Our regional water utility overhauls stop valves in its workshops, where handling robots lift each valve by its stem.
We invite tenders for a pneumatic two-jaw angular gripper, complete with fingers, for this work.

1. Volume is 600 a year. The price aim is €400 each.
2. The valve weighs up to 1 kg. Its upright stem is 10 mm round (+0/−0.1) and oily. Only 4 mm of it is free, between a flat bonnet and a round 16 mm nut that may be loose. Friction alone (0.1) must hold twice the weight.
3. If the air fails, the 10 mm stem stays gripped.
4. Some older stems are 12 mm. We want the same reserve there, with air on.
5. Each jaw swings up to 90°. The opening limit adjusts without steps and is delivered at about 60°.
6. Opening and closing take at most 0.5 s each.
7. Supply is filtered air at 6 bar, 8 at most, through two 4 mm tubes from our 5/2 valve.
8. Closed, it fits 160 × 95 × 55 mm without lines and switches, and weighs at most 700 g. Nothing hangs lower than the fingers. The stem's centre lies at least 115 mm ahead of the rear mounting face.
9. It fits our adapters. Rear: two M5 screws and two 4 mm pins on the diagonals of 40 × 24 mm. One side: two M5 screws 15.3 mm from the rear and two 5 mm pins at 23.8 mm, each pair 16 mm apart.
10. It carries our switches: two 4 mm magnetic slot types, and two 8 mm inductive ones pointing forward.
11. It runs one million cycles between overhauls in a dusty indoor workshop. Seals and screws are catalogue sizes that several suppliers sell.
12. The maker should be a general precision engineering firm with sheet work, machining, grinding and assembly, and with suppliers for castings, forgings, mouldings, sintered parts, heat treatment and coatings.

The designer's answer:

**What an oily 10 mm stem demands**

1. *Vee notches.* Twice the weight of 1 kg is 19.6 N. Two notches give four flanks, so each needs 19.6 / (4 × 0.1) = 49 N. With flanks at 31.7° to the gripper's length, a finger must press 2 × 49 × cos 31.7° = 83 N. Flat pads would need 98 N and would let the stem slip out sideways.

2. *Reach.* The notch lies 78 mm ahead of the jaw pivot and 131.5 mm ahead of the rear face. Each jaw therefore needs 83 × 0.078 = 6.5 N m.

**Holding on without air**

3. *A toggle, not a rack.* A rack on pinions of 10 mm radius needs 2 × 83 × 78 / 10 = 1,295 N. At 6 bar that is a 52 mm bore, which leaves hardly any wall in 55 mm of height, and it lets go when the air fails. A non-return valve would delay that only until the seals leak. A toggle multiplies the force near closure and then locks. A 25 mm piston with a 10 mm rod suffices: 412 mm² × 0.6 = 247 N closing and 491 × 0.6 = 295 N opening. Passing centre should take 120 to 150 N, an estimate to be tested.

4. *Toggle geometry.* Each jaw has a tail pin 10 mm behind its pivot. An 11 mm link joins it to a crosshead on the rod. Closed, the crosshead rests on the body's nose with its pins 0.2 mm past centre. A full 90° takes 19.7 mm of stroke.

5. *Grip from spring.* The shut notch takes a round of 2 × 5.4 × cos 31.7° = 9.2 mm. A 10 mm stem pushes each finger out 0.48 mm. Play takes about 0.16 mm. The rest, at an estimated 390 N/mm, gives about 120 N, and tolerances spread that from 107 to 137 N. I size the parts for 140 N. A link then carries 140 × 78 / 10 = 1,092 N and presses the crosshead on its stop with 1,092 × 0.2 / 11 = 20 N.

6. *Play at the links.* The lever magnifies link errors 7.8 times. Eyes of 4.05 mm on 4.008 mm pins lose 0.042 mm under thrust, or 0.33 mm at the notch: about two thirds of the 0.48 mm there. The eyes are therefore 11.03 mm apart for pins at 11, which cuts the loss to 0.012 mm.

**Swinging 90° in a short housing**

7. *Body and two cheek plates.* One block would need guide ways deep inside a 16 mm slot, and the jaws could not enter with their pivot pins pressed in. Separate 9 mm plates solve both. The grip's outward forces on the pivots balance within the plates.

8. *Bar stock to suit the price.* The body and plates are milled from aluminium 6061-T6 and hard anodised. A die-cast body would still need its bore, ports and locating holes machined, with the die spread over 600 a year.

9. *Crosshead.* It is 42CrMo4, 27.92 mm wide in 28 mm ways. Its 0.04 mm of play a side is less than the rod's 0.045 and the piston's 0.15, so the ways take the side thrust and keep the jaws in step.

10. *Jaws and links.* The jaws are 16MnCr5, case-hardened round the pivot only, so the fork's thin ears stay tough. The links are hardened O1. Each jaw turns on a 5 mm pin in two bronze bushes 8 mm long: (1,092 + 140) / (2 × 5 × 8) = 15 MPa.

11. *A thin piston.* The bore is 25.9 mm long between its floor and the cover. Piston and washer take 5.8 mm and the stroke 19.7, which leaves 0.2 mm at each end. Crosshead and stop screw end the stroke. Only near the full 90° setting could the squeezed urethane tip let the piston touch the floor.

12. *Opening stop.* An M8 screw with a urethane tip sits in a steel bridge across the plates and meets the rod's end. Set 5 mm in from full stroke, it gives about 59°.

**Reaching under the nut**

13. *Cranked fingers.* The blade is 3 mm thick for the 4 mm gap. Its sole is the gripper's lowest face, 1 mm below the pivot pins. The metal rises only from 9.5 mm behind the stem's centre, which clears the nut's 8 mm radius. The fingers are separate from the jaws, so a worn finger is changed by undoing two screws. At the front screw hole the bending stress is 140 × 56.5 / 46.4 mm³ = 170 MPa. With the hole's notch doubling it, quenched and tempered 42CrMo4 (900 MPa, endurance 360) is used to 170/360 + 170/900 = 66%.

**Air in, signals out**

14. *Ports.* Two M5 swivel elbows sit on one side. The front one closes the jaws and the rear one opens them. Each has a 0.5 mm throttle to slow the jaws. The lines run through marker sleeves and one tie.

15. *Switches.* Two C-slots take the magnetic switches, which read a plastic-bonded ring magnet on the piston. A sintered magnet must not be fitted: its return field would trip the switch at the other end. Two slit clamps on top hold the 8 mm switches.

**Making**

- Milled: body, cheek plates, jaws, links, crosshead, bridge, fingers, clamps.
- Turned: piston rod (stainless 303, then ground), piston, and rear cover, whose flange is then milled.
- Laser cut: magnet washer.
- Ground after hardening: link eyes; jaw bores and sides.
- Bought: dowels, bushes, O-rings, magnet, spring pin, stop screw, elbows, screws.

**Assembly and service**

1. Fit the rod seal, rod bush and port plugs in the body.
2. On the bench, pin rod, links and jaws to the crosshead. Grade the links as a pair, so that a 9.5 mm gauge pin just fills the shut notch.
3. Push this toggle into the body from the front. Add the plates with their bushes, dowels and screws.
4. From the rear, fit washer, magnet and piston, lock the M4 screw, and close the cover.
5. Fit bridge, stop, fingers, clamps and elbows. Set the angle and test for leaks.

The piston seal changes from the rear. The rod seal needs the plates off, because the rod comes out with the toggle.

**Check against the brief**

- Price: not costed; that must be done for 600 a year, against €400, before we tender. Bar stock, bought pins and a single 25 mm cylinder serve it.
- Hold on 10 mm: about 28 N, 2.9 times the weight; about 23 N at 9.9 mm, and barely 20 N there with the tolerances at their worst. That leaves no reserve over 19.6 N, so the notch must be shallower and the toggle sized anew. To be tested.
- Grip without air: the links lock past centre on rounds of about 9.8 to 10.2 mm. To be tested.
- Hold on 12 mm: missed. The links stop about 10° short of centre. An estimated 64 N a finger holds 15 N, 1.5 times the weight. These stems need fingers with a deeper notch, not in the model yet; the buyer must be asked if changing fingers is acceptable.
- Swing: met, 90° and stepless, set at about 59°. Beyond about 75° the far finger would meet the front elbow, so for 90° the fitter turns both elbows up and rearward, re-ties the lines and backs the stop out four turns.
- Time: estimated 0.3 s opening and 0.4 s closing. To be tested.
- Pressure: at 8 bar the bore's side wall, 1.3 mm thick beside the slots, sees 0.8 × 12.5 / 1.3 = 7.7 MPa of the alloy's 240, and the cover's four M3 screws share 393 N, where each bears over 2,000. Met.
- Size: met, 141.4 × 82.5 × 48 mm in 160 × 95 × 55. Lowest face: met. Reach: met, 131.5 mm for 115.
- Mass: estimated 610 g, to be weighed.
- Stem gap and nut: met if the fingers are screwed down level, with 0.5 mm above and below the blade, of which play takes about 0.2 mm, and 1.5 mm behind the nut. The robot must place the blade within the rest. The room in the finger seats alone would let a blade tilt by about 0.5 mm, so they need a closer fit or a levelling jig.
- Adapters: hole patterns met; the fit stays open until we have the adapters' outlines. The rear elbow's hexagon stands 0.35 mm past the rear face, so a wider adapter needs a 1 mm relief there. Side mounting uses the side away from the elbows. A switch clamp on top overhangs that side by 2 mm, so the adapter must not stand higher than the body there.
- Switches: they fit, but only one clamp comes with its pinch screw; the other needs an M3 × 8, to be added to the parts list. The switch on the side away from the elbows can stand only about 18 mm ahead of its clamp, because the end of a pivot pin lies in its path. The magnetic signal is to be tested.
- One million cycles: to be tested. The toggle is greased but open to dust, so it needs a cover. Wear of 0.01 mm at each link costs 0.01 × 7.8 × 390 = 30 N a finger, so wear must be worked out first.
- Catalogue seals and screws: met, except that the 14 mm M3 and M5 screws stay open: this is not a preferred length, so several sellers must be found.
- Maker: met, with machining, sheet work and grinding in house, hardening and coating by suppliers.

Two more points stay open. Guide play lets both fingertips float sideways together by about 0.3 mm; does the buyer's placing allow it? The plate dowels have only 1 mm of metal to the edges, which their 0.015 mm press fit may bulge: ease it or move them.

design.py (build123d, millimetres) builds the pieces and their assembly, and ends with product, the parts list, where each made piece names the folder of its shop programs. Its other words: bodies: what moves as one, the first standing still; joins: how the copies of a body hold; joints: a tree, each at 0 in the pose drawn; after: joints that move first; holds_by: the pair that keeps a setting, or hand, or load; stops: copies that meet at the end of a range; loops: pins that close a linkage; cables: drawn only; order: each copy with the way it comes from, and how far; show: about six seconds of the product at work; stands: false if it is held, hung or bolted down; mounted: what a wall, door or bench holds; comes_out: pulls right out; part_of: the larger machine; in_place: wound, tied or threaded where it sits; yearly: how many are made in a year; spec: the ratings, loads, sizes and flows of such a product; drives: what moves each axis; tools: tool points with their payload; tolerances: datums, sizes and fits that matter, by piece. Part 1 of 2:

FILE: design.py
"""Pneumatic two-jaw angular gripper, size 25, with a toggle lock and cranked vee fingers.

Air moves a 25 mm piston up to 19.7 mm. Its crosshead swings each jaw up to 90 degrees through a link.
The buffered stop screw is set and locked at 60 degrees, where the fingers clear the air elbows however these are swivelled.
The fingers are made for a 10 mm round of 1 kg. It is 0.8 larger than the shut notch, so the piston springs
each finger 0.3 mm (about 120 N) and draws the links 1 degree past square, onto a stop: that grip holds without air.
Rounds over 10.3 mm are held by the air alone, a 12 mm one with 64 N a finger.
x runs along the piston toward the rear, from the seam between body and cheek plates.
"""
import math

from build123d import *


EDGE = 0.3  # broken edges and lead-ins
PIN_OVER = {3: 0.005, 4: 0.008, 5: 0.008}  # m6 pins at their mean size
BRONZE_TIGHT, SPRINGY_TIGHT = 0.02, 0.04  # interference of bronze bushes, and of the polymer bush and the spring pin
PLAY = 0.04  # running fits
REAM_STOCK = 0.2
PITCH = {3: 0.5, 4: 0.7, 5: 0.8, 8: 1.25}  # ISO 261 coarse

# Body
BODY_L, BODY_W, BODY_H = 33, 50, 34
NOSE_L, NOSE_H = 6.5, 16
SEAM = 0.1  # gap behind the cheek plates, which their dowels alone locate
BORE_D, BORE_LEAD = 25, 0.6  # cylinder, with a 30 degree lead for the seals
ROD_HOLE_D = 10.2
ROD_BUSH_D, ROD_BUSH_BORE, ROD_BUSH_L = 12, 10.05, 4  # E10 once pressed in
GLAND_D, GLAND_W, GLAND_WALL = 13, 2.2, 0.8  # closed groove for the 9.75 x 1.8 rod seal
GLAND_X = -NOSE_L + ROD_BUSH_L + GLAND_WALL
BORE_FLOOR_X = GLAND_X + GLAND_W + GLAND_WALL
SLOT_D, SLOT_MOUTH, SLOT_Y, SLOT_Z = 4, 3.2, 3, 15.5  # C-slots for 4 mm magnetic switches
PORT_D, PORT_THREAD_L, PORT_L = 5, 5.2, 6.5  # M5 air ports
PORT_XS = (7.5, 25.7)  # closes, opens
FEED_D, FEED_L, FEED_OFFSET = 1.2, 14.3, 1.3  # drillings from the ports to the ends of the bore
FEED_SLANTS = (24, 0)  # toward the nose; all drillings end beyond the reach of the piston's groove
FEEDS = [((x + FEED_OFFSET, BODY_W / 2, 0), (math.sin(math.radians(a)), math.cos(math.radians(a)), 0)) for x, a in zip(PORT_XS, FEED_SLANTS)]
PLUG_XS, PLUG_Y = (3.8, 28.2), 9  # plugged M4 ports in the top face
PLUG_THREAD_L, PLUG_HOLE_L, PLUG_FEED_L, PLUG_FEED_XS = 4.1, 5.2, 9.5, (3, 27.3)
SIDE_PIN_X, SIDE_THREAD_X, SIDE_HOLE_Z = 9.2, 17.7, 8  # 5 H7 and M5 in both narrow sides
MOUNT_THREAD_L, MOUNT_HOLE_L, MOUNT_PIN_L, MOUNT_PILOT_L = 8, 9.5, 6, 7
PORT_SIDE_PIN_L, PORT_SIDE_PILOT_L = 3.5, 4  # for short centring sleeves; they end 0.8 before the far clamp's thread
SIDE_PIN_DEPTHS = {1: (PORT_SIDE_PIN_L, PORT_SIDE_PILOT_L), -1: (MOUNT_PIN_L, MOUNT_PILOT_L)}
LOCATING_LEAD = 0.1
# A rear adapter that is wider than the body is relieved 1 mm beside the rear elbow's hexagon.
REAR_HOLE_Y, REAR_HOLE_Z = 20, 12  # two M5 and two 4 H7 on the diagonals

# Cheek plates
PLATE_L, PLATE_CORNER = 34.5, 1
PLATE_T = (BODY_H - NOSE_H) / 2
PAD_L = 1.5
WAY_W, WAY_DEPTH = 28, 1.5  # guide for the crosshead
PLATE_SCREW_X, PLATE_SCREW_Y = -4, 17
DOWEL_X, DOWEL_Y, DOWEL_D, DOWEL_L = -2.5, 22.5, 3, 16
DOWEL_SEAT, DOWEL_SLIP = 2.99, 3.04  # tight in the body, free in the plates
M4_CLOSE, M4_CLEAR = 4.3, 4.5  # ISO 273 fine and medium
M4_HEAD_BORE, M4_HEAD_DEPTH = 7.4, 4.1  # over a fine hole, so the head has more room than the shank
PIVOT_X, PIVOT_Y, PIVOT_D, PIVOT_L = -20.5, 20, 5, 36
PIVOT_TAPER_L = 1
PIVOT_THREAD_L, PIVOT_SEAT = 6, 4.995  # 0.013 tight in the jaw
PIVOT_BUSH_D, PIVOT_BUSH_BORE, PIVOT_BUSH_L = 7, 5.024, 8  # the press mandrel sizes them to 5 E6: 0.008 to 0.024 of play
LABEL_X, LABEL_SIZE = -21.7, (11, 15, 0.1)

# Toggle; the jaw's sizes are from its pivot
OPEN_ANGLE = 90
JAW_T, JAW_FRONT, JAW_OUT, JAW_IN = 15.9, -26, 5, -7
JAW_TAPER_X = -11  # the inner face falls away from here to clear the crosshead
TAIL_X, TAIL_Y, EYE_R = 10, 1.5, 3.5
FORK_W, FORK_REACH = 7, 4
FORK_SWING = 30
JAW_SEAT_W, JAW_SEAT_DEPTH, JAW_SEAT_END = 10, 3, -6.5
RELIEF_D, RELIEF_IN = 4, 1.2  # corner reliefs of the finger seats
FINGER_SCREW_XS = (-11.5, -21.5)
LINK_L, LINK_T = 11, 6.8
LINK_PIN_D, TAIL_PIN_L, CROSS_PIN_L = 4, 15, 18
TAIL_PIN_SEAT, CROSS_PIN_SEAT = 3.998, 3.993  # 0.01 tight in the jaw's thin ears, 0.015 in the crosshead
LINK_EYE = 4.05  # 0.042 of play
EYE_SPAN = LINK_L + 0.03  # the eyes lie further apart than the pins, so their play takes nothing from the grip
OVER_CENTRE = 0.2  # closed, the crosshead's pins stand this far behind the tail pins
LINK_LEAN = math.degrees(math.asin(OVER_CENTRE / LINK_L))
# The ways take the side thrust: a side, the crosshead has 0.04 of play, the rod 0.045 in its bush, the piston 0.15.
WAY_PLAY = 0.08
CROSS_L, CROSS_W, CROSS_H, CROSS_R, CROSS_EDGE = 8, WAY_W - WAY_PLAY, 18.8, 1, 0.1
CROSS_X = PIVOT_X + TAIL_X
CROSS_PIN_X, CROSS_PIN_Y = CROSS_X + OVER_CENTRE, PIVOT_Y + TAIL_Y - math.sqrt(LINK_L**2 - OVER_CENTRE**2)
PIN_POSITION, JAW_SEAT_PLACE, VEE_PLACE = 0.02, 0.05, 0.03  # the toggle's tolerances, which set the grip
STROKE = OVER_CENTRE + TAIL_X - TAIL_Y + math.sqrt(LINK_L**2 - (PIVOT_Y - TAIL_X - CROSS_PIN_Y) ** 2)

# Piston and cover
ROD_D, ROD_L, ROD_LEAD, ROD_LEAD_L = 10, 27.7, 0.4, 1
STUB_D, STUB_PLAY = 7, 0.02  # the rod's end in the crosshead
ROD_PIN_D, ROD_PIN_L, ROD_PIN_WALL = 3, 18, 0.6
SPIGOT_D, SPIGOT_L = 7, 1.9
ROD_TAP_L, ROD_HOLE_L = 10, 12
WASHER_D, WASHER_BORE, WASHER_T = 23, 7.3, 0.5
MAGNET_D, MAGNET_BORE, MAGNET_T = 24, 17, 1.5
PISTON_D, PISTON_LAND, PISTON_GROOVE_D, PISTON_GROOVE_W = 24.7, 0.8, 22, 2.2
PISTON_T = MAGNET_T + 2 * PISTON_LAND + PISTON_GROOVE_W
PISTON_PILOT_L, PISTON_SINK_D = 2.2, 9.2  # the pilot leaves 0.8 behind the spigot for a 1 mm O-ring
PISTON_X = -NOSE_L + ROD_L + WASHER_T
COVER_D, COVER_L, COVER_LAND, COVER_GROOVE_D, COVER_GROOVE_W = 24.95, 3.2, 0.8, 22.6, 1.9  # its spigot in the bore
COVER_W, COVER_H, COVER_T, COVER_R, COVER_SLOPE = 40, 25.8, 2.5, 4.5, 15  # its flange, let into the rear face
COVER_GAP = 0.1  # round the flange, and below the mounting face
COVER_SCREWS = [(s * 15.5, t * 4.6) for s in (1, -1) for t in (1, -1)]
COVER_HOLE_D, COVER_SINK_D, COVER_THREAD_L, COVER_HOLE_L = 3.4, 6.8, 6.5, 7.5
POCKET_X = BODY_L - COVER_GAP - COVER_T
COVER_X = POCKET_X - COVER_L

# Opening stop
BRIDGE_W, BRIDGE_T, BRIDGE_SCREW_Z = 12, 8, 12.8
BRIDGE_X = -PLATE_L - PAD_L
BRIDGE_THREAD_L, BRIDGE_HOLE_L = 9.5, 11.5
STOP_D, STOP_L, STOP_WASHER_T = 8, 32, 0.8
BUMPER_D, BUMPER_T, BUMPER_STEM_D, BUMPER_STEM_L = 6.4, 3, 4, 3  # the stop screw's urethane tip; it passes the M8 thread
STOP_IN = 5  # the stop is screwed in this far from the full stroke, for 60 degrees a jaw
SET_STROKE = STROKE - STOP_IN
NUT_OFF_TURNS = 16  # until the lock nut is off its thread
STOP_TIP_X = CROSS_X - CROSS_L / 2 - SET_STROKE - BUMPER_T

# Fingers: x from the shank's rear end, y from the gripper's middle, z from the shank's middle
FINGER_X = PIVOT_X + JAW_SEAT_END
FINGER_L, FINGER_OUT, ARM_IN = 81, 30, 19
SHANK_IN = PIVOT_Y + JAW_OUT - JAW_SEAT_DEPTH
SHANK_L, SHANK_H, SHANK_CHAMFER = 37, 9.85, 2
HEEL_X, HEEL_CHAMFER = -22, 4
SOLE_Z, BLADE_Z, ARM_Z, LEDGE_Z = -19, -16, -11, -6
RAMP, ARM_ROOT_R = LEDGE_Z - ARM_Z, 1
BLADE_X, KNEE_X, CROOK_X, CROOK_Y, TIP_Y = -62, -61, -52, 9, 9.5
VEE_X, VEE_L, VEE_DEPTH, VEE_R, TIP_GAP = -71.5, 17, 5.4, 3.2, 0.15
M5_CLEAR = 5.5
FINGER_HOLE_XS = tuple(x - JAW_SEAT_END for x in FINGER_SCREW_XS)
AXIS_Z = -SOLE_Z

# Clamps for 8 mm inductive switches
CLAMP_L, CLAMP_W, CLAMP_H = 16, 20, 12
CLAMP_X, CLAMP_YS = 7, (13, -17)
CLAMP_BORE, CLAMP_BORE_Z, CLAMP_SLIT = 8, 4.8, 1
CLAMP_SCREWS, PINCH_SCREW = ((-4, 6), (4, 6)), (0, -6)
M3_CLEAR, M3_HEAD_BORE, M3_HEAD_DEPTH = 3.2, 6, 3.2
CLAMP_THREAD_L, CLAMP_HOLE_L = 6, 6.8
CLAMP_HOLES = [(CLAMP_X + dx, y + dy) for y in CLAMP_YS for dx, dy in CLAMP_SCREWS]

# Push-in elbows and air lines
ELBOW_ANGLES = (25, 30)  # outlets above the forward direction
ELBOW_RANGE, HEX_TURNS = 90, (-14, 20)
FLANGE_T, HEX_AF, HEX_T, ELBOW_REACH = 1, 14, 4, 16.5
NIPPLE_L, NIPPLE_BORE, RING_BORE, RING_CORD, RING_RECESS_D, RING_RECESS_T = 4, 2.5, 5.5, 1.2, 8.5, 0.95
THROTTLE_D, THROTTLE_L = 0.5, 1  # the full stroke takes 0.3 s to open and 0.4 s to close
BARREL_D, KNEE_D, BARREL_FROM, BARREL_TO, COLLAR_TO = 10, 8, 5, 14, 17
TUBE_D, TUBE_IN, SLEEVE_L, TIE_W = 4, 10, 14, 2.5
TAG_X, TAG_T, TAG_W = 2.7, 0.7, 4.6
SLEEVE_STARTS = ((-13, 41.5, 29.9), (8.2, 41.7, 29.1))
SLEEVE_WAYS = ((-4.4, -0.4, 13), (-10.5, 1.8, 9.5))
TUBE_PATHS = (((-16.5, 40, 56), (-8.3, 38, 73.5), (7.7, 35, 88.5)), ((-9, 44.3, 56), (-6.7, 43, 74.5), (5.2, 39.3, 92)))
TIE_AT, TIE_WAY = (27.7, 33.5, 102.5), (0.9, -0.15, 0.4)
TUBE_END_AT, TUBE_END_WAY = (52, 31, 107.5), (1, -0.05, 0.05)

SIDES = (1, -1)  # far, near


def mirrored(x, y):
    return [(x, s * y) for s in SIDES]


def cut_corners(length, width, corner):
    """A rectangle about the origin with its corners cut off, anticlockwise."""
    a, b = length / 2, width / 2
    half = [(a - corner, -b), (a, corner - b), (a, b - corner), (a - corner, b)]
    return half + [(-x, -y) for x, y in half]


def cover_outline(gap=0):
    """The rear cover's flange, or with a gap its pocket, anticlockwise."""
    slope, crown, end = math.radians(COVER_SLOPE), COVER_H / 2 + gap, COVER_W / 2 + gap
    apex = crown / math.cos(slope)
    ear = apex - end * math.tan(slope)
    half = [(end, -ear, COVER_R + gap), (end, ear, COVER_R + gap), (0, apex, crown)]
    return half + [(-x, -y, r) for x, y, r in half]


# Outlines, anticlockwise: (x, y) or (x, y, radius)
BODY_OUTLINE = cut_corners(BODY_W, BODY_H, EDGE)
CLAMP_OUTLINE = cut_corners(CLAMP_L, CLAMP_W, EDGE)
BRIDGE_OUTLINE = cut_corners(BODY_H, BRIDGE_W, EDGE)
TAPER_RUN, TAPER_RISE = TAIL_X - JAW_TAPER_X, TAIL_Y - JAW_IN
TAPER = math.atan2(TAPER_RISE, TAPER_RUN) - math.asin(EYE_R / math.hypot(TAPER_RUN, TAPER_RISE))
JAW_OUTLINE = [
    (JAW_FRONT, JAW_OUT),
    (JAW_FRONT, JAW_IN),
    (JAW_TAPER_X, JAW_IN),
    (TAIL_X + EYE_R, JAW_IN + (TAPER_RUN + EYE_R) * math.tan(TAPER), EYE_R),
    (TAIL_X + EYE_R, JAW_OUT, EYE_R),
]
FORK_KNEE_Y = TAIL_Y + FORK_REACH * math.tan(math.radians(FORK_SWING / 2))
FORK_FLOOR = [
    (TAIL_X - FORK_REACH - (FORK_KNEE_Y - JAW_IN) * math.tan(math.radians(FORK_SWING)), JAW_IN),
    (TAIL_X - FORK_REACH, FORK_KNEE_Y),
    (TAIL_X - FORK_REACH, JAW_OUT + 1),
]
FINGER_OUTLINE = [
    (0, FINGER_OUT),
    (KNEE_X, FINGER_OUT),
    (-FINGER_L, TIP_Y),
    (-FINGER_L, TIP_GAP, 0.5),
    (VEE_X - VEE_L / 2, TIP_GAP),
    (VEE_X, VEE_DEPTH, VEE_R),
    (VEE_X + VEE_L / 2, TIP_GAP),
    (BLADE_X, TIP_GAP, 0.5),
    (BLADE_X, CROOK_Y, 6.5),
    (CROOK_X, ARM_IN, 6.5),
    (0, ARM_IN),
]


def outline(points):
    """The face within corner points, rounded where a point has a radius."""
    edges, corners = [], []
    for before, at, after in zip(points[-1:] + points[:-1], points, points[1:] + points[:1]):
        here = Vector(at[:2])
        if len(at) == 2:
            corners.append((here, here))
            continue
        u, v = ((Vector(p[:2]) - here).normalized() for p in (before, after))
        half = math.radians(u.get_angle(v)) / 2
        start, end = (here + w * at[2] / math.tan(half) for w in (u, v))
        edges.append(Edge.make_three_point_arc(start, here + (u + v).normalized() * at[2] * (1 / math.sin(half) - 1), end))
        corners.append((start, end))
    for (_, start), (end, _) in zip(corners, corners[1:] + corners[:1]):
        if (end - start).length > 1e-6:
            edges.append(Edge.make_line(start, end))
    return Face(Wire(edges))


def facing(origin, normal):
    """A place on a face, its z pointing out of the metal."""
    return Plane(origin, z_dir=normal).location


def lead_in_hole(d, depth, lead=EDGE):
    CounterSinkHole(d / 2, d / 2 + lead, depth, 90)


def locating_hole(d, seat_l, pilot_l):
    lead_in_hole(d, seat_l, LOCATING_LEAD)
    Hole((d - REAM_STOCK) / 2, pilot_l)


def tapped_hole(d, thread_l, hole_l):
    Hole(d / 2, thread_l)
    Hole((d - PITCH[d]) / 2, hole_l)


def make_body():
    top, side = BODY_H / 2, BODY_W / 2
    with BuildPart() as body:
        extrude(Plane.YZ.offset(-NOSE_L) * outline(BODY_OUTLINE), NOSE_L + BODY_L, dir=(1, 0, 0))
        with BuildSketch(Plane.XZ):  # steps for the cheek plates, and the rear edges
            with Locations(*mirrored(-NOSE_L, NOSE_H / 2 + PLATE_T)):
                Rectangle(2 * (NOSE_L + SEAM), 2 * PLATE_T)
            with Locations(*mirrored(BODY_L, top)):
                RegularPolygon(EDGE, 4)
        extrude(amount=side, both=True, mode=Mode.SUBTRACT)
        with BuildSketch():
            with Locations(*mirrored(BODY_L, side)):
                RegularPolygon(EDGE, 4)
        extrude(amount=top, both=True, mode=Mode.SUBTRACT)
        extrude(Plane.YZ.offset(POCKET_X) * outline(cover_outline(COVER_GAP)), BODY_L - POCKET_X, dir=(1, 0, 0), mode=Mode.SUBTRACT)
        bore, hole, seat = BORE_D / 2, ROD_HOLE_D / 2, ROD_BUSH_D / 2
        with BuildSketch():  # bore, rod hole, gland and bush seat
            Polygon(
                (-NOSE_L, 0), (POCKET_X, 0), (POCKET_X, bore + BORE_LEAD * math.tan(math.radians(30))), (POCKET_X - BORE_LEAD, bore),
                (BORE_FLOOR_X, bore), (BORE_FLOOR_X, hole),
                (GLAND_X + GLAND_W, hole), (GLAND_X + GLAND_W, GLAND_D / 2), (GLAND_X, GLAND_D / 2), (GLAND_X, hole),
                (ROD_BUSH_L - NOSE_L, hole), (ROD_BUSH_L - NOSE_L, seat), (EDGE - NOSE_L, seat), (-NOSE_L, seat + EDGE),
                align=None,
            )
        revolve(axis=Axis.X, mode=Mode.SUBTRACT)
        with Locations(*[facing((POCKET_X, y, z), (1, 0, 0)) for y, z in COVER_SCREWS]):
            tapped_hole(3, COVER_THREAD_L, COVER_HOLE_L)
        with BuildSketch(Plane.YZ):  # switch slots
            with Locations(*[(s * SLOT_Y, SLOT_Z) for s in SIDES]):
                Circle(SLOT_D / 2)
                Rectangle(SLOT_MOUTH, SLOT_D, align=(Align.CENTER, Align.MIN))
        extrude(amount=BODY_L, mode=Mode.SUBTRACT)
        for s in SIDES:  # mounting holes in the sides and the rear
            with Locations(*[facing((SIDE_THREAD_X, s * side, t * SIDE_HOLE_Z), (0, s, 0)) for t in SIDES]):
                tapped_hole(5, MOUNT_THREAD_L, MOUNT_HOLE_L)
            with Locations(*[facing((SIDE_PIN_X, s * side, t * SIDE_HOLE_Z), (0, s, 0)) for t in SIDES]):
                locating_hole(5, *SIDE_PIN_DEPTHS[s])
            with Locations(facing((BODY_L, s * REAR_HOLE_Y, s * REAR_HOLE_Z), (1, 0, 0))):
                tapped_hole(5, MOUNT_THREAD_L, MOUNT_HOLE_L)
            with Locations(facing((BODY_L, s * REAR_HOLE_Y, -s * REAR_HOLE_Z), (1, 0, 0))):
                locating_hole(4, MOUNT_PIN_L, MOUNT_PILOT_L)
        with Locations(*[facing((x, side, 0), (0, 1, 0)) for x in PORT_XS]):  # air ports
            tapped_hole(PORT_D, PORT_THREAD_L, PORT_L)
        with Locations(*[facing(mouth, out) for mouth, out in FEEDS]):
            Hole(FEED_D / 2, FEED_L)
        with Locations(*[(x, PLUG_Y, top) for x in PLUG_XS]):
            tapped_hole(4, PLUG_THREAD_L, PLUG_HOLE_L)
        with Locations(*[(x, PLUG_Y, top) for x in PLUG_FEED_XS]):
            Hole(FEED_D / 2, PLUG_FEED_L)
        with Locations(*[(x, y, top) for x, y in CLAMP_HOLES]):
            tapped_hole(3, CLAMP_THREAD_L, CLAMP_HOLE_L)
        for s in SIDES:  # screws and dowels of the cheek plates
            with Locations(*[facing((x, y, s * NOSE_H / 2), (0, 0, s)) for x, y in mirrored(PLATE_SCREW_X, PLATE_SCREW_Y)]):
                Hole(2, NOSE_H / 2)
            with Locations(*[facing((x, y, s * NOSE_H / 2), (0, 0, s)) for x, y in mirrored(DOWEL_X, DOWEL_Y)]):
                lead_in_hole(DOWEL_SEAT, NOSE_H / 2)
    return body.part


def make_cheek_plate():
    """Its inner face lies on z = 0."""
    side = BODY_W / 2
    half = [(0, side), (PLATE_CORNER - PLATE_L, side), (-PLATE_L, side - PLATE_CORNER), (-PLATE_L, BRIDGE_W / 2), (BRIDGE_X, BRIDGE_W / 2)]
    with BuildPart() as plate:
        with BuildSketch():
            Polygon(*half, *[(x, -y) for x, y in reversed(half)], align=None)
        extrude(amount=PLATE_T)
        with BuildSketch(Plane.YZ):  # guide way and long edges
            Rectangle(WAY_W, 2 * WAY_DEPTH)
            with Locations(*[(s * y, z) for s in SIDES for y, z in ((side, 0), (side, PLATE_T), (WAY_W / 2, 0))]):
                RegularPolygon(EDGE, 4)
        extrude(amount=BRIDGE_X, mode=Mode.SUBTRACT)
        with Locations(*[(x, y, PLATE_T) for x, y in mirrored(PLATE_SCREW_X, PLATE_SCREW_Y)]):
            CounterBoreHole(M4_CLOSE / 2, M4_HEAD_BORE / 2, M4_HEAD_DEPTH)
        for z, way in ((0, -1), (PLATE_T, 1)):
            with Locations(*[facing((x, y, z), (0, 0, way)) for x, y in mirrored(PIVOT_X, PIVOT_Y)]):
                lead_in_hole(PIVOT_BUSH_D, PLATE_T)
        with Locations(*[facing((x, y, 0), (0, 0, -1)) for x, y in mirrored(DOWEL_X, DOWEL_Y)]):
            lead_in_hole(DOWEL_SLIP, PLATE_T)
        with Locations(facing((BRIDGE_X, 0, BRIDGE_SCREW_Z - NOSE_H / 2), (-1, 0, 0))):
            tapped_hole(4, BRIDGE_THREAD_L, BRIDGE_HOLE_L)
    return plate.part


def make_jaw():
    with BuildPart() as jaw:
        extrude(outline(JAW_OUTLINE), JAW_T / 2, both=True)
        chamfer(jaw.faces().filter_by(Plane.XY).edges(), EDGE)
        for floor, way in ((JAW_OUT - JAW_SEAT_DEPTH, 1), (JAW_IN + JAW_SEAT_DEPTH, -1)):  # finger seats, outside and inside
            with BuildSketch(Plane.XZ.offset(-floor)):
                with Locations((JAW_SEAT_END, 0)):
                    Rectangle(-JAW_FRONT, JAW_SEAT_W, align=(Align.MAX, Align.CENTER))
                with Locations(*mirrored(JAW_SEAT_END - RELIEF_IN, JAW_SEAT_W / 2 - RELIEF_IN)):
                    Circle(RELIEF_D / 2)
            extrude(amount=JAW_SEAT_DEPTH, dir=(0, way, 0), mode=Mode.SUBTRACT)
        with BuildSketch(Plane.YZ.offset(JAW_FRONT)):  # their lead-ins
            with Locations(*mirrored(JAW_OUT, JAW_SEAT_W / 2), *mirrored(JAW_IN, JAW_SEAT_W / 2)):
                RegularPolygon(EDGE, 4)
        extrude(amount=JAW_SEAT_END - RELIEF_IN - JAW_FRONT, mode=Mode.SUBTRACT)
        with BuildSketch():  # fork for the link
            Polygon(*reversed(FORK_FLOOR), (2 * TAIL_X, JAW_IN), (2 * TAIL_X, JAW_OUT + 1), align=None)
        extrude(amount=FORK_W / 2, both=True, mode=Mode.SUBTRACT)
        for s in SIDES:
            with Locations(facing((0, 0, s * JAW_T / 2), (0, 0, s))):
                lead_in_hole(PIVOT_SEAT, JAW_T)
            with Locations(facing((TAIL_X, TAIL_Y, s * JAW_T / 2), (0, 0, s))):
                lead_in_hole(TAIL_PIN_SEAT, JAW_T)
        with Locations(*[facing((x, JAW_OUT, 0), (0, 1, 0)) for x in FINGER_SCREW_XS]):
            Hole(2.5)
    return jaw.part


def make_link():
    with BuildPart() as link:
        with BuildSketch():
            SlotCenterToCenter(LINK_L, 2 * EYE_R)
        extrude(amount=LINK_T / 2, both=True)
        with GridLocations(EYE_SPAN, 0, 2, 1):
            Hole(LINK_EYE / 2)
        chamfer(link.faces().filter_by(Plane.XY).edges(), EDGE)
    return link.part


def make_crosshead():
    with BuildPart() as crosshead:
        with BuildSketch():
            RectangleRounded(CROSS_L, CROSS_W, CROSS_R)
        extrude(amount=CROSS_H / 2, both=True)
        chamfer(crosshead.faces().filter_by(Plane.XY).edges(), CROSS_EDGE)
        for s in SIDES:
            with Locations(*[facing((x, y, s * CROSS_H / 2), (0, 0, s)) for x, y in mirrored(OVER_CENTRE, CROSS_PIN_Y)]):
                lead_in_hole(CROSS_PIN_SEAT, CROSS_H)
            with Locations(facing((0, 0, s * CROSS_H / 2), (0, 0, s))):
                lead_in_hole(ROD_PIN_D, CROSS_H)
        with Locations(*mirrored(0, CROSS_PIN_Y)):  # forks for the links
            Box(CROSS_L, 2 * FORK_REACH, FORK_W, mode=Mode.SUBTRACT)
        with Locations(facing((CROSS_L / 2, 0, 0), (1, 0, 0))):
            lead_in_hole(STUB_D, CROSS_L)
    return crosshead.part


def make_piston_rod():
    """Along z from the shoulder that bears on the crosshead."""
    r, stub, spigot = (ROD_D - PLAY) / 2, (STUB_D - STUB_PLAY) / 2, (SPIGOT_D - PLAY) / 2
    end = ROD_L + SPIGOT_L
    with BuildPart() as rod:
        with BuildSketch(Plane.XZ):
            Polygon(
                (0, -CROSS_L), (stub - EDGE, -CROSS_L), (stub, EDGE - CROSS_L), (stub, 0),
                (r - EDGE, 0), (r, EDGE), (r, ROD_L - ROD_LEAD_L), (r - ROD_LEAD, ROD_L),
                (spigot, ROD_L), (spigot, end - EDGE), (spigot - EDGE, end), (0, end),
                align=None,
            )
        revolve(axis=Axis.Z)
        with Locations((0, 0, end)):
            tapped_hole(4, ROD_TAP_L, ROD_HOLE_L)
        with Locations(facing((stub, 0, -CROSS_L / 2), (1, 0, 0))):
            Hole(ROD_PIN_D / 2)
    return rod.part


def make_piston():
    """Along z from the hub that carries the magnet."""
    r, hub, root = PISTON_D / 2, MAGNET_BORE / 2 - PLAY, PISTON_GROOVE_D / 2
    groove = MAGNET_T + PISTON_LAND
    with BuildPart() as piston:
        with BuildSketch(Plane.XZ):
            Polygon(
                (0, 0), (hub - EDGE, 0), (hub, EDGE), (hub, MAGNET_T), (r - EDGE, MAGNET_T), (r, MAGNET_T + EDGE),
                (r, groove), (root, groove), (root, groove + PISTON_GROOVE_W), (r, groove + PISTON_GROOVE_W),
                (r, PISTON_T), (0, PISTON_T),
                align=None,
            )
        revolve(axis=Axis.Z)
        with Locations(facing((0, 0, 0), (0, 0, -1))):
            lead_in_hole(SPIGOT_D, PISTON_PILOT_L)
        with Locations((0, 0, PISTON_T)):
            CounterSinkHole(M4_CLEAR / 2, PISTON_SINK_D / 2, counter_sink_angle=90)
    return piston.part


def make_magnet_washer():
    with BuildPart() as washer:
        with BuildSketch():
            Circle(WASHER_D / 2)
            Circle(WASHER_BORE / 2, mode=Mode.SUBTRACT)
        extrude(amount=WASHER_T)
    return washer.part


def make_rear_cover():
    """Along z from the face toward the piston; four screws draw its flange onto the pocket's floor."""
    r, root, groove_end = COVER_D / 2, COVER_GROOVE_D / 2, COVER_LAND + COVER_GROOVE_W
    with BuildPart() as cover:
        with BuildSketch(Plane.XZ):
            Polygon(
                (0, 0), (r - EDGE, 0), (r, EDGE), (r, COVER_LAND), (root, COVER_LAND),
                (root, groove_end), (r, groove_end), (r, COVER_L), (0, COVER_L),
                align=None,
            )
        revolve(axis=Axis.Z)
        extrude(Plane.XY.offset(COVER_L) * outline(cover_outline()), COVER_T, dir=(0, 0, 1))
        with Locations(*[(x, y, COVER_L + COVER_T) for x, y in COVER_SCREWS]):
            CounterSinkHole(COVER_HOLE_D / 2, COVER_SINK_D / 2, counter_sink_angle=90)
    return cover.part


def make_stop_bridge():
    """The face that lies on the cheek plates is z = 0."""
    with BuildPart() as bridge:
        extrude(outline(BRIDGE_OUTLINE), BRIDGE_T, dir=(0, 0, 1))
        with Locations((0, 0, BRIDGE_T)):
            lead_in_hole(STOP_D, BRIDGE_T)
            with GridLocations(2 * BRIDGE_SCREW_Z, 0, 2, 1):
                CounterBoreHole(M4_CLOSE / 2, M4_HEAD_BORE / 2, M4_HEAD_DEPTH)
    return bridge.part


def make_far_finger():
    top = SHANK_H / 2
    with BuildPart() as finger:
        extrude(Plane.XY.offset(SOLE_Z) * outline(FINGER_OUTLINE), top - SOLE_Z, dir=(0, 0, 1))
        chamfer(finger.faces().sort_by(Axis.Z)[0].edges(), EDGE)
        with BuildSketch(Plane.XZ):  # the crank, seen from the side
            Polygon(
                (0, -top), (0, top), (SHANK_CHAMFER - SHANK_L, top), (-SHANK_L, top - SHANK_CHAMFER),
                (-SHANK_L, LEDGE_Z), (-SHANK_L - RAMP, ARM_Z), (BLADE_X + RAMP, ARM_Z), (BLADE_X, BLADE_Z),
                (-FINGER_L, BLADE_Z), (-FINGER_L, SOLE_Z), (HEEL_X - HEEL_CHAMFER, SOLE_Z),
                (HEEL_X, SOLE_Z + HEEL_CHAMFER), (HEEL_X, -top),
                align=None,
            )
        extrude(amount=-FINGER_OUT, mode=Mode.INTERSECT)
        inside = [(0, BLADE_Z), (ARM_IN, BLADE_Z, ARM_ROOT_R), (ARM_IN, LEDGE_Z), (SHANK_IN, LEDGE_Z), (SHANK_IN, top), (0, top)]
        extrude(Plane.YZ * outline(inside), FINGER_L, dir=(-1, 0, 0), mode=Mode.SUBTRACT)
        with BuildSketch(Plane.YZ):  # the shank's edges lead it into its seat
            with Locations((SHANK_IN, top), (FINGER_OUT, top)):
                RegularPolygon(EDGE, 4)
        extrude(amount=-SHANK_L, mode=Mode.SUBTRACT)
        with Locations(*[facing((x, FINGER_OUT, 0), (0, 1, 0)) for x in FINGER_HOLE_XS]):
            Hole(M5_CLEAR / 2)
    return finger.part


def make_near_finger():
    far = make_far_finger()
    with BuildPart() as finger:
        mirror(far, Plane.XZ)
    return finger.part


def make_sensor_clamp():
    with BuildPart() as clamp:
        Box(CLAMP_L, CLAMP_W, CLAMP_H, align=(Align.CENTER, Align.CENTER, Align.MIN))
        chamfer(clamp.faces().sort_by(Axis.Z)[-1].edges(), EDGE)
        extrude(outline(CLAMP_OUTLINE), CLAMP_H, dir=(0, 0, 1), mode=Mode.INTERSECT)
        with BuildSketch(Plane.YZ):
            with Locations((0, CLAMP_BORE_Z)):
                Circle(CLAMP_BORE / 2)
                Rectangle(CLAMP_W, CLAMP_SLIT, align=(Align.MAX, Align.CENTER))
        extrude(amount=CLAMP_L, both=True, mode=Mode.SUBTRACT)
        with Locations(*[(x, y, CLAMP_H) for x, y in CLAMP_SCREWS]):
            CounterBoreHole(M3_CLEAR / 2, M3_HEAD_BORE / 2, M3_HEAD_DEPTH)
        with Locations((*PINCH_SCREW, CLAMP_H)):
            CounterBoreHole(M3_CLEAR / 2, M3_HEAD_BORE / 2, M3_HEAD_DEPTH, CLAMP_H - CLAMP_BORE_Z)
            Hole(1.5)
    return clamp.part


# Bought parts
ON_FLOOR = (Align.CENTER, Align.CENTER, Align.MIN)
CAP_HEADS = {3: (5.5, 2.5), 4: (7, 3), 5: (8.5, 4)}  # ISO 4762: head, socket
SUNK_HEADS = {3: (6.72, 2), 4: (8.96, 2.5)}  # ISO 10642


def hex_socket(across_flats, top, depth):
    with BuildSketch(Plane.XY.offset(top)) as socket:
        RegularPolygon(across_flats / 2, 6, major_radius=False)
    extrude(socket.sketch, -depth, mode=Mode.SUBTRACT)


def make_cap_screw(d, length):
    head, socket = CAP_HEADS[d]
    with BuildPart() as screw:
        Cylinder(head / 2, d, align=ON_FLOOR)
        chamfer(screw.edges().sort_by(Axis.Z)[-1], 0.1 * d)
        with Locations((0, 0, -length)):
            Cylinder(d / 2, length, align=ON_FLOOR)
        chamfer(screw.edges().sort_by(Axis.Z)[0], 0.12 * d)
        hex_socket(socket, d, 0.55 * d)
    return screw.part


def make_countersunk_screw(d, length):
    head, socket = SUNK_HEADS[d]
    with BuildPart() as screw:
        with BuildSketch(Plane.XZ):
            Polygon((0, 0), (0, -length), (0.4 * d, -length), (d / 2, 0.1 * d - length), (d / 2, (d - head) / 2), (head / 2, 0), align=None)
        revolve(axis=Axis.Z)
        hex_socket(socket, 0, 0.44 * d)
    return screw.part


def make_set_screw(d, length):
    with BuildPart() as screw:
        with Locations((0, 0, -length)):
            Cylinder(d / 2, length, align=ON_FLOOR)
        chamfer(screw.edges().sort_by(Axis.Z)[0], min(0.12 * d, 0.6))
        chamfer(screw.edges().sort_by(Axis.Z)[-1], PITCH[d] / 2)
        hex_socket(d / 2, 0, min(0.4 * length, 5))
    return screw.part


def make_stop_screw():
    blank = make_set_screw(STOP_D, STOP_L)
    with BuildPart() as screw:
        add(blank)
        with Locations(facing((0, 0, -STOP_L), (0, 0, -1))):
            Hole(BUMPER_STEM_D / 2, BUMPER_STEM_L)
    return screw.part


def make_bumper():
    """Along z from the stop screw's end."""
    with BuildPart() as bumper:
        Cylinder(BUMPER_D / 2, BUMPER_T, align=ON_FLOOR)
        fillet(bumper.edges().sort_by(Axis.Z)[-1], EDGE)
        with Locations((0, 0, -BUMPER_STEM_L)):
            Cylinder(BUMPER_STEM_D / 2, BUMPER_STEM_L, align=ON_FLOOR)
    return bumper.part


def make_lock_nut():
    with BuildPart() as nut:
        Cylinder(7.5, 4, align=ON_FLOOR)
        chamfer(nut.edges().filter_by(GeomType.CIRCLE), 0.9)
        with BuildSketch():
            RegularPolygon(6.5, 6, major_radius=False)
        extrude(amount=4, mode=Mode.INTERSECT)
        Hole(STOP_D / 2)
    return nut.part


def make_ring(bore, outside, length):
    with BuildPart() as ring:
        with BuildSketch():
            Circle(outside / 2)
            Circle(bore / 2, mode=Mode.SUBTRACT)
        extrude(amount=length)
    return ring.part


def make_bush(bore, outside, length):
    with BuildPart() as bush:
        Cylinder(outside / 2, length, align=ON_FLOOR)
        chamfer(bush.edges().filter_by(GeomType.CIRCLE), EDGE)
        Hole(bore / 2)
    return bush.part


def make_dowel(d, length):
    with BuildPart() as pin:
        Cylinder((d + PIN_OVER[d]) / 2, length, align=ON_FLOOR)
        chamfer(pin.edges().filter_by(GeomType.CIRCLE), 0.1 * d)
    return pin.part


def make_rod_pin():
    with BuildPart() as pin:
        Cylinder((ROD_PIN_D + SPRINGY_TIGHT) / 2, ROD_PIN_L, align=ON_FLOOR)
        chamfer(pin.edges().filter_by(GeomType.CIRCLE), EDGE)
        Hole(ROD_PIN_D / 2 - ROD_PIN_WALL)
        Box(ROD_PIN_D, 0.2, ROD_PIN_L, align=(Align.MIN, Align.CENTER, Align.MIN), mode=Mode.SUBTRACT)
    return pin.part


def make_pivot_pin():
    r, end = (PIVOT_D + PIN_OVER[PIVOT_D]) / 2, PIVOT_L / 2
    with BuildPart() as pin:
        with BuildSketch(Plane.XZ):
            Polygon((0, -end), (r - EDGE, -end), (r, PIVOT_TAPER_L - end), (r, end - PIVOT_TAPER_L), (r - EDGE, end), (0, end), align=None)
        revolve(axis=Axis.Z)
        with Locations((0, 0, end)):
            lead_in_hole(3, PIVOT_THREAD_L)
    return pin.part


def make_o_ring(bore, cord):
    with BuildPart() as ring:
        Torus((bore + cord) / 2, cord / 2)
    return ring.part


def make_type_plate():
    with BuildPart() as foil:
        with BuildSketch():
            RectangleRounded(*LABEL_SIZE[:2], 2)
        extrude(amount=LABEL_SIZE[2])
    return foil.part


def make_elbow_nipple():
    """Along z, out of the port's face."""
    with BuildPart() as nipple:
        with Locations((0, 0, FLANGE_T)):
            Cylinder(7.65, HEX_T, align=ON_FLOOR)
        chamfer(nipple.edges().filter_by(GeomType.CIRCLE), 0.6)
        with BuildSketch(Plane.XY.offset(FLANGE_T)):
            RegularPolygon(HEX_AF / 2, 6, major_radius=False)
        extrude(amount=HEX_T, mode=Mode.INTERSECT)
        with BuildSketch(Plane.XZ):  # thread, and the flange that holds its O-ring
            Polygon(
                (0, -NIPPLE_L), (PORT_D / 2, -NIPPLE_L), (PORT_D / 2, 0), (RING_BORE / 2, 0),
                (RING_BORE / 2, RING_RECESS_T), (RING_RECESS_D / 2, RING_RECESS_T), (RING_RECESS_D / 2, 0),
                (HEX_AF / 2 - 0.1, 0), (HEX_AF / 2 - 0.1, FLANGE_T), (0, FLANGE_T),
                align=None,
            )
        revolve(axis=Axis.Z)
        chamfer(nipple.edges().sort_by(Axis.Z)[0], 0.4)
        Cylinder(3, 10, align=ON_FLOOR)  # the elbow swivels on this stem
        Hole(THROTTLE_D / 2)
        with Locations((0, 0, THROTTLE_L - NIPPLE_L)):
            Cylinder(NIPPLE_BORE / 2, ELBOW_REACH, align=ON_FLOOR, mode=Mode.SUBTRACT)
    return nipple.part


def make_elbow():
    """Its stem along z, out of the port's face; its outlet along x."""
    outlet = Plane((0, 0, ELBOW_REACH), z_dir=(1, 0, 0))
    foot = FLANGE_T + HEX_T
    with BuildPart() as elbow:
        with BuildSketch(Plane.XZ):
            Polygon((0, foot), (BARREL_D / 2, foot), (BARREL_D / 2, 12.5), (KNEE_D / 2 - 0.1, 14), (KNEE_D / 2 - 0.1, ELBOW_REACH), (0, ELBOW_REACH), align=None)
        revolve(axis=Axis.Z)
        with BuildSketch(Plane.XY.offset(ELBOW_REACH)):
            with BuildLine():
                Polyline((0, KNEE_D / 2), (BARREL_FROM - 0.7, KNEE_D / 2), (BARREL_FROM + 0.3, BARREL_D / 2), (BARREL_TO, BARREL_D / 2), (BARREL_TO, 0), (-KNEE_D / 2, 0))
                CenterArc((0, 0), KNEE_D / 2, 90, 90)
            make_face()
        revolve(axis=Axis(outlet.origin, outlet.z_dir))
        Hole(3.05, 10.2)
        Hole(1.5, ELBOW_REACH + 2)
        with Locations(outlet.offset(BARREL_TO).location):
            Hole(1.25, BARREL_TO)
            Hole(TUBE_D / 2, TUBE_IN)
            Hole(4, 3)
        with Locations((BARREL_TO - 1.5, 0, ELBOW_REACH + BARREL_D / 2)):  # flat for the size mark
            Box(2, BARREL_D, 0.5, mode=Mode.SUBTRACT)
    return elbow.part


def make_elbow_ferrule():
    """Along z from the end of the elbow's outlet; it keeps the release collar in."""
    with BuildPart() as ferrule:
        with BuildSketch(Plane.XZ):
            Polygon((3, -2), (4.02, -2), (4.02, 0), (BARREL_D / 2, 0), (BARREL_D / 2, 0.8), (3, 0.8), align=None)
        revolve(axis=Axis.Z)
    return ferrule.part


def make_release_collar():
    """Along z from the end of the elbow's outlet."""
    with BuildPart() as collar:
        with Locations((0, 0, 1.6)):
            Cylinder(BARREL_D / 2, COLLAR_TO - BARREL_TO - 1.6, align=ON_FLOOR)
        fillet(collar.edges().filter_by(GeomType.CIRCLE), 0.4)
        Cylinder(2.95, 4)
        with Locations((0, 0, -3)):
            Cylinder(3.5, 1, align=ON_FLOOR)
        Hole(TUBE_D / 2)
    return collar.part


def make_marker_sleeve():
    with BuildPart() as sleeve:
        with BuildSketch():
            with Locations((-0.7, 0)):
                RectangleRounded(5.8, TUBE_D + 1, 0.9)
            with Locations((-3.5, 0)):  # the fold in its back, between two hollow ribs
                Circle(0.7, mode=Mode.SUBTRACT)
            with Locations(*mirrored(-2.6, 1.5)):
                Circle(0.6, mode=Mode.SUBTRACT)
            with Locations((TAG_X, 0)):  # pocket for the lettering
                RectangleRounded(TAG_T + 1.2, TAG_W + 1.2, 0.6)
                Rectangle(TAG_T, TAG_W, mode=Mode.SUBTRACT)
            Circle(TUBE_D / 2 - 0.05, mode=Mode.SUBTRACT)  # grips the tube
        extrude(amount=SLEEVE_L)
    return sleeve.part


def make_cable_tie():
    with BuildPart() as tie:
        with BuildSketch():
            SlotCenterToCenter(TUBE_D, TUBE_D + 2)
            SlotCenterToCenter(TUBE_D, TUBE_D - 0.3, mode=Mode.SUBTRACT)  # drawn tight on both tubes
        extrude(amount=TIE_W / 2, both=True)
        with Locations((-TUBE_D - 2.5, 0)):
            Box(4, 4.5, 4.5)
    return tie.part


# Places
AXIS = Location((0, 0, AXIS_Z))
FLIP = Rotation(180, 0, 0)
BOTH_WAYS = (AXIS, AXIS * FLIP)  # far jaw and upper plate; near jaw and lower plate
PORTS = [Plane((x, BODY_W / 2, AXIS_Z), (-math.cos(math.radians(a)), 0, math.sin(math.radians(a))), (0, 1, 0)) for x, a in zip(PORT_XS, ELBOW_ANGLES)]
OUTLETS = [Plane(p.from_local_coords((BARREL_TO, 0, ELBOW_REACH)), p.z_dir, p.x_dir) for p in PORTS]


def rearward(x, z=0):
    return AXIS * Location((x, 0, z), (0, 90, 0))


def forward(x, z=0):
    return AXIS * Location((x, 0, z), (0, -90, 0))


def along(at, way, toward):
    """A plane whose z runs along a tube, its x turned toward a direction."""
    way = Vector(way).normalized()
    return Plane(at, Vector(toward) - way * way.dot(Vector(toward)), way)

SLEEVES = [along(at, way, toward) for at, way, toward in zip(SLEEVE_STARTS, SLEEVE_WAYS, ((0, -1, 0), (0, 0, 1)))]
TIE, TUBE_END = along(TIE_AT, TIE_WAY, (0, 1, 2)), along(TUBE_END_AT, TUBE_END_WAY, (0, 1, 2))

if __name__ == "__main__":
    plate, jaw, link, clamp = make_cheek_plate(), make_jaw(), make_link(), make_sensor_clamp()
    m4_screw, finger_screw, clamp_screw = make_cap_screw(4, 12), make_cap_screw(5, 14), make_cap_screw(3, 14)
    pivot_pin, pivot_bush = make_pivot_pin(), make_bush(PIVOT_BUSH_BORE, PIVOT_BUSH_D + BRONZE_TIGHT, PIVOT_BUSH_L)
    dowel, tail_pin, cross_pin = make_dowel(DOWEL_D, DOWEL_L), make_dowel(LINK_PIN_D, TAIL_PIN_L), make_dowel(LINK_PIN_D, CROSS_PIN_L)
    plug, finger_washer, gasket = make_set_screw(4, 3), make_ring(5.3, 9.8, 1), make_o_ring(RING_BORE, RING_CORD)  # washer: 10 h14, at its mean
    nipple, elbow, collar, sleeve = make_elbow_nipple(), make_elbow(), make_release_collar(), make_marker_sleeve()
    ferrule, cover_screw = make_elbow_ferrule(), make_countersunk_screw(3, 8)
    finger_seats = [AXIS * facing((PIVOT_X + x, s * FINGER_OUT, 0), (0, s, 0)) for s in SIDES for x in FINGER_SCREW_XS]
    top = BODY_H / 2
    clamp_head_z = top + CLAMP_H - M3_HEAD_DEPTH
    cover_head_x = POCKET_X + COVER_T - (COVER_SINK_D - SUNK_HEADS[3][0]) / 2
    assembly = Compound(children=[
        AXIS * make_body(),  # Body-1
        *[way * Location((0, 0, NOSE_H / 2)) * plate for way in BOTH_WAYS],  # Cheek plate
        *[way * Location((x, y, top - M4_HEAD_DEPTH)) * m4_screw for way in BOTH_WAYS for x, y in mirrored(PLATE_SCREW_X, PLATE_SCREW_Y)],  # Plate screw
        *[way * Location((x, y, top - DOWEL_L)) * dowel for way in BOTH_WAYS for x, y in mirrored(DOWEL_X, DOWEL_Y)],  # Plate dowel
        *[way * Location((x, y, top - PIVOT_BUSH_L)) * pivot_bush for way in BOTH_WAYS for x, y in mirrored(PIVOT_X, PIVOT_Y)],  # Pivot bush
        *[way * Location((PIVOT_X, PIVOT_Y, 0)) * jaw for way in BOTH_WAYS],  # Jaw
        *[AXIS * Location((x, y, 0)) * pivot_pin for x, y in mirrored(PIVOT_X, PIVOT_Y)],  # Pivot pin
        *[AXIS * Location((x, y, JAW_T / 2 - TAIL_PIN_L)) * tail_pin for x, y in mirrored(CROSS_X, PIVOT_Y + TAIL_Y)],  # Tail pin
        *[way * Location((CROSS_PIN_X, CROSS_PIN_Y, 0), (0, 0, 90 + LINK_LEAN)) * Location((LINK_L / 2, 0, 0)) * link for way in BOTH_WAYS],  # Toggle link
        *[AXIS * Location((x, y, CROSS_H / 2 - CROSS_PIN_L)) * cross_pin for x, y in mirrored(CROSS_PIN_X, CROSS_PIN_Y)],  # Crosshead pin
        AXIS * Location((CROSS_X, 0, 0)) * make_crosshead(),  # Crosshead-1
        rearward(-NOSE_L) * make_piston_rod(),  # Piston rod-1
        AXIS * Location((CROSS_X, 0, CROSS_H / 2 - ROD_PIN_L)) * make_rod_pin(),  # Rod pin-1
        rearward(-NOSE_L) * make_bush(ROD_BUSH_BORE, ROD_BUSH_D + SPRINGY_TIGHT, ROD_BUSH_L),  # Rod bush-1
        rearward(GLAND_X + GLAND_W / 2) * make_o_ring(9.75, 1.8),  # Rod seal-1
        rearward(PISTON_X - WASHER_T) * make_magnet_washer(),  # Magnet washer-1
        rearward(PISTON_X) * make_ring(MAGNET_BORE, MAGNET_D, MAGNET_T),  # Ring magnet-1
        rearward(PISTON_X) * make_piston(),  # Piston-1
        rearward(PISTON_X + MAGNET_T + PISTON_LAND + PISTON_GROOVE_W / 2) * make_o_ring(21.95, 1.78),  # Piston seal-1
        rearward(PISTON_X + (SPIGOT_L - WASHER_T + PISTON_PILOT_L) / 2) * make_o_ring(4.5, 1),  # Spigot O-ring-1
        rearward(PISTON_X + PISTON_T - 0.12) * make_countersunk_screw(4, 12),  # Piston screw-1
        rearward(COVER_X) * Rotation(0, 0, 90) * make_rear_cover(),  # Rear cover-1
        rearward(COVER_X + COVER_LAND + COVER_GROOVE_W / 2) * make_o_ring(22, 1.5),  # Cover O-ring-1
        *[AXIS * facing((cover_head_x, y, z), (1, 0, 0)) * cover_screw for y, z in COVER_SCREWS],  # Cover screw
        *[AXIS * Location((x, PLUG_Y, top)) * plug for x in PLUG_XS],  # Port plug
        forward(BRIDGE_X) * make_stop_bridge(),  # Stop bridge-1
        *[forward(BRIDGE_X - BRIDGE_T + M4_HEAD_DEPTH, s * BRIDGE_SCREW_Z) * m4_screw for s in SIDES],  # Bridge screw
        forward(STOP_TIP_X - STOP_L) * make_stop_screw(),  # Stop screw-1
        rearward(STOP_TIP_X) * make_bumper(),  # Bumper-1
        forward(BRIDGE_X - BRIDGE_T) * make_ring(8.4, 13, STOP_WASHER_T),  # Lock washer-1
        forward(BRIDGE_X - BRIDGE_T - STOP_WASHER_T) * Rotation(0, 0, 25) * make_lock_nut(),  # Lock nut-1
        AXIS * Location((FINGER_X, 0, 0)) * make_far_finger(),  # Far finger-1
        AXIS * Location((FINGER_X, 0, 0)) * make_near_finger(),  # Near finger-1
        *[seat * finger_washer for seat in finger_seats],  # Finger washer
        *[seat * Location((0, 0, 1)) * finger_screw for seat in finger_seats],  # Finger screw
        *[AXIS * Location((CLAMP_X, y, top)) * clamp for y in CLAMP_YS],  # Sensor clamp
        *[AXIS * Location((x, y, clamp_head_z)) * clamp_screw for x, y in CLAMP_HOLES],  # Clamp screw
        AXIS * Location((CLAMP_X, CLAMP_YS[0] + PINCH_SCREW[1], clamp_head_z)) * make_cap_screw(3, 8),  # Pinch screw-1
        AXIS * Location((LABEL_X, 0, top)) * make_type_plate(),  # Type plate-1
        *[port.offset(0.48).location * gasket for port in PORTS],  # Sealing ring
        *[port.location * Rotation(0, 0, turn) * nipple for port, turn in zip(PORTS, HEX_TURNS)],  # Elbow nipple
        *[port.location * elbow for port in PORTS],  # Elbow
        *[outlet.location * ferrule for outlet in OUTLETS],  # Elbow ferrule
        *[outlet.location * collar for outlet in OUTLETS],  # Release collar
        *[place.location * sleeve for place in SLEEVES],  # Marker sleeve
        TIE.location * make_cable_tie(),  # Cable tie-1
    ])


def copies(name, *numbers):
    return [f"{name}-{n}" for n in numbers]


def put(names, way, travel):
    return {"put": names, "from": way, "travel": travel}


def air_line(n, body):
    """A 4 x 2.5 polyurethane tube from an elbow through its marker sleeve and the tie."""
    outlet, sleeve, side = OUTLETS[n], SLEEVES[n], (n - 0.5) * TUBE_D
    return {"d": TUBE_D, "finish": "#0f9be0 plastic", "through": [
        *[[body, list(outlet.offset(z).origin), list(outlet.z_dir)] for z in (-TUBE_IN, COLLAR_TO - BARREL_TO)],
        *[[body, list(sleeve.offset(z).origin), list(sleeve.z_dir)] for z in (0, SLEEVE_L)],
        *[["housing", list(p), list((Vector(after) - Vector(before)).normalized())]
          for before, p, after in zip((sleeve.offset(SLEEVE_L).origin, *TUBE_PATHS[n]), TUBE_PATHS[n], (*TUBE_PATHS[n][1:], TIE_AT))],
        *[["housing", list(pair.from_local_coords((side, 0, 0))), list(pair.z_dir)] for pair in (TIE.offset(-TIE_W / 2), TIE.offset(TIE_W / 2), TUBE_END)],
    ]}


UP, DOWN, REAR, FRONT, FAR, NEAR = [0, 0, 1], [0, 0, -1], [1, 0, 0], [-1, 0, 0], [0, 1, 0], [0, -1, 0]
ALUMINIUM, HARD_COAT, BLACK = "aluminium 6061-T6", "#3b393d anodised aluminium", "#262428 anodised aluminium"
ELBOW = "push-in swivel elbow M5 for 4 mm tube, with 0.5 mm fixed throttle, 10 bar"
STOP = "stop screw M8 with urethane tip 95 Shore A, 35 overall"
PIN_STEEL = "bearing steel 100Cr6"
STOP_BACKED_OUT = 360 * STOP_IN / PITCH[STOP_D]
JAW_SEAT_POINT = [sum(FINGER_SCREW_XS) / 2, JAW_OUT - JAW_SEAT_DEPTH, 0]
GRIP_POINT = [FINGER_X + VEE_X, 0, AXIS_Z + (SOLE_Z + BLADE_Z) / 2]

product = {
    "name": "Pneumatic two-jaw angular gripper, size 25",
    "yearly": 600,
    "pieces": {
        "Body": {"folder": "body", "material": ALUMINIUM, "finish": HARD_COAT},
        "Cheek plate": {"folder": "cheek_plate", "material": ALUMINIUM, "finish": HARD_COAT},
        "Jaw": {"folder": "jaw", "material": "case-hardening steel 16MnCr5", "finish": "nickel"},
        "Toggle link": {"folder": "toggle_link", "material": "tool steel O1", "finish": "steel"},
        "Crosshead": {"folder": "crosshead", "material": "alloy steel 42CrMo4", "finish": "steel"},
        "Piston rod": {"folder": "piston_rod", "material": "stainless steel 303", "finish": "stainless steel"},
        "Piston": {"folder": "piston", "material": ALUMINIUM, "finish": "aluminium"},
        "Magnet washer": {"folder": "magnet_washer", "material": "stainless steel 304", "finish": "stainless steel"},
        "Rear cover": {"folder": "rear_cover", "material": ALUMINIUM, "finish": BLACK},
        "Stop bridge": {"folder": "stop_bridge", "material": "steel C45", "finish": "nickel",
                        "threads": [{"male": False, "d": STOP_D, "pitch": PITCH[STOP_D], "from": [0, 0, BRIDGE_T], "to": [0, 0, 0]}]},
        "Far finger": {"folder": "far_finger", "material": "alloy steel 42CrMo4", "finish": "#77716e steel"},
        "Near finger": {"folder": "near_finger", "material": "alloy steel 42CrMo4", "finish": "#77716e steel"},
        "Sensor clamp": {"folder": "sensor_clamp", "material": ALUMINIUM, "finish": BLACK},
        "Plate screw": {"bought": "ISO4762 M4x12", "finish": "zinc steel"},
        "Bridge screw": {"bought": "ISO4762 M4x12", "finish": "zinc steel"},
        "Finger screw": {"bought": "ISO4762 M5x14", "finish": "zinc steel"},
        "Finger washer": {"bought": "ISO7089 M5"},
        "Clamp screw": {"bought": "ISO4762 M3x14", "finish": "zinc steel"},
        "Pinch screw": {"bought": "ISO4762 M3x8", "finish": "zinc steel"},
        "Piston screw": {"bought": "ISO10642 M4x12", "finish": "stainless steel"},
        "Cover screw": {"bought": "ISO10642 M3x8", "finish": "zinc steel"},
        "Port plug": {"bought": "ISO4026 M4x3", "finish": "zinc steel"},
        "Stop screw": {"bought": STOP, "material": "stainless steel 304", "finish": "stainless steel",
                       "threads": [{"male": True, "d": STOP_D, "pitch": PITCH[STOP_D], "from": [0, 0, 0], "to": [0, 0, -STOP_L]}]},
        "Bumper": {"bought": STOP, "material": "TPU", "finish": "#d8423c plastic"},
        "Lock nut": {"bought": "ISO4035 M8"},
        "Lock washer": {"bought": "ribbed safety washer S8, 8.4 x 13 x 0.8", "material": "spring steel", "finish": "zinc steel"},
        "Plate dowel": {"bought": "hardened ground dowel pin ISO 8734 3 m6 x 16", "material": PIN_STEEL, "finish": "#57524f steel"},
        "Tail pin": {"bought": "hardened ground dowel pin ISO 8734 4 m6 x 15", "material": PIN_STEEL, "finish": "steel"},
        "Crosshead pin": {"bought": "hardened ground dowel pin ISO 8734 4 m6 x 18", "material": PIN_STEEL, "finish": "steel"},
        "Rod pin": {"bought": "slotted spring pin ISO 8752 3 x 18", "material": "spring steel", "finish": "blackened steel"},
        "Pivot pin": {"bought": "hardened ground dowel pin with M3 pull thread, DIN 7979 5 m6 x 36", "material": PIN_STEEL, "finish": "#77716e steel",
                      "threads": [{"male": False, "d": 3, "pitch": PITCH[3], "from": [0, 0, PIVOT_L / 2], "to": [0, 0, PIVOT_L / 2 - PIVOT_THREAD_L]}]},
        "Pivot bush": {"bought": "oil-filled sintered bronze bush 5 x 7 x 8", "material": "sintered bronze", "finish": "#4a4038 bronze"},
        "Rod bush": {"bought": "polymer plain bush 10 x 12 x 4 (iglidur GSM-1012-04)", "material": "PA6-GF30", "finish": "dark grey plastic"},
        "Rod seal": {"bought": "ORING 9.75x1.8", "material": "rubber NBR"},
        "Piston seal": {"bought": "ORING 21.95x1.78", "material": "rubber NBR"},  # AS568-020
        "Spigot O-ring": {"bought": "ORING 4.5x1", "material": "rubber NBR"},
        "Cover O-ring": {"bought": "ORING 22x1.5", "material": "rubber NBR"},
        # A sintered ring must not be fitted: its return field would trip the switches at the other end of the stroke.
        "Ring magnet": {"bought": "plastic-bonded NdFeB ring magnet 24 x 17 x 1.5, axial, Br 0.4 T", "finish": "dark grey plastic", "grams": 1.6},
        "Type plate": {"bought": "self-adhesive foil type plate 15 x 11", "material": "PET", "finish": "#cfcfcf plastic"},
        "Sealing ring": {"bought": ELBOW, "material": "rubber NBR", "finish": "black rubber"},
        "Elbow nipple": {"bought": ELBOW, "material": "brass C360", "finish": "nickel",
                         "threads": [{"male": True, "d": PORT_D, "pitch": PITCH[PORT_D], "from": [0, 0, 0], "to": [0, 0, -NIPPLE_L]}]},
        "Elbow": {"bought": ELBOW, "material": "PBT-GF30", "finish": "#2c2b2e plastic"},
        "Elbow ferrule": {"bought": ELBOW, "material": "brass C360", "finish": "nickel"},
        "Release collar": {"bought": ELBOW, "material": "acetal (POM)", "finish": "#2456c4 plastic"},
        "Marker sleeve": {"bought": "clear marker sleeve for 4 mm tube", "material": "PVC", "finish": "clear"},
        "Cable tie": {"bought": "cable tie 2.5 mm", "material": "PA6", "finish": "#c9c7c0 plastic"},
    },
    # The toggle magnifies every error between its pins at the notch, and only their press fits hold the jaw's pins.
    "tolerances": {
        "Toggle link": {
            "datums": [[0, 0, LINK_T / 2], [-EYE_SPAN / 2, 0, 0]],
            "features": [{"at": [EYE_SPAN / 2, 0, 0], "size": "H6", "position": PIN_POSITION}],
        },
        "Crosshead": {
            "datums": [[0, CROSS_PIN_Y / 2, CROSS_H / 2], [CROSS_L / 2, 0, FORK_W], [0, CROSS_W / 2, FORK_W]],
            "features": [{"at": [x, y, FORK_W], "size": "H7", "position": PIN_POSITION} for x, y in mirrored(OVER_CENTRE, CROSS_PIN_Y)],
        },
        "Jaw": {
            "datums": [[JAW_TAPER_X, 0, JAW_T / 2], [0, 0, 0], JAW_SEAT_POINT],
            "features": [
                {"at": [0, 0, 0], "size": "JS6"},
                *[{"at": [TAIL_X, TAIL_Y, s * (FORK_W + JAW_T) / 4], "size": "JS6", "position": PIN_POSITION} for s in SIDES],
                {"at": JAW_SEAT_POINT, "place": JAW_SEAT_PLACE},
            ],
        },
        **{finger: {
            "datums": [[sum(FINGER_HOLE_XS) / 2, s * SHANK_IN, 0], [0, s * (SHANK_IN + FINGER_OUT) / 2, 0]],
            "features": [{"at": [VEE_X + t * VEE_L / 4, s * (VEE_DEPTH + TIP_GAP) / 2, (SOLE_Z + BLADE_Z) / 2], "place": VEE_PLACE} for t in SIDES],
        } for finger, s in zip(("Far finger", "Near finger"), SIDES)},
    },
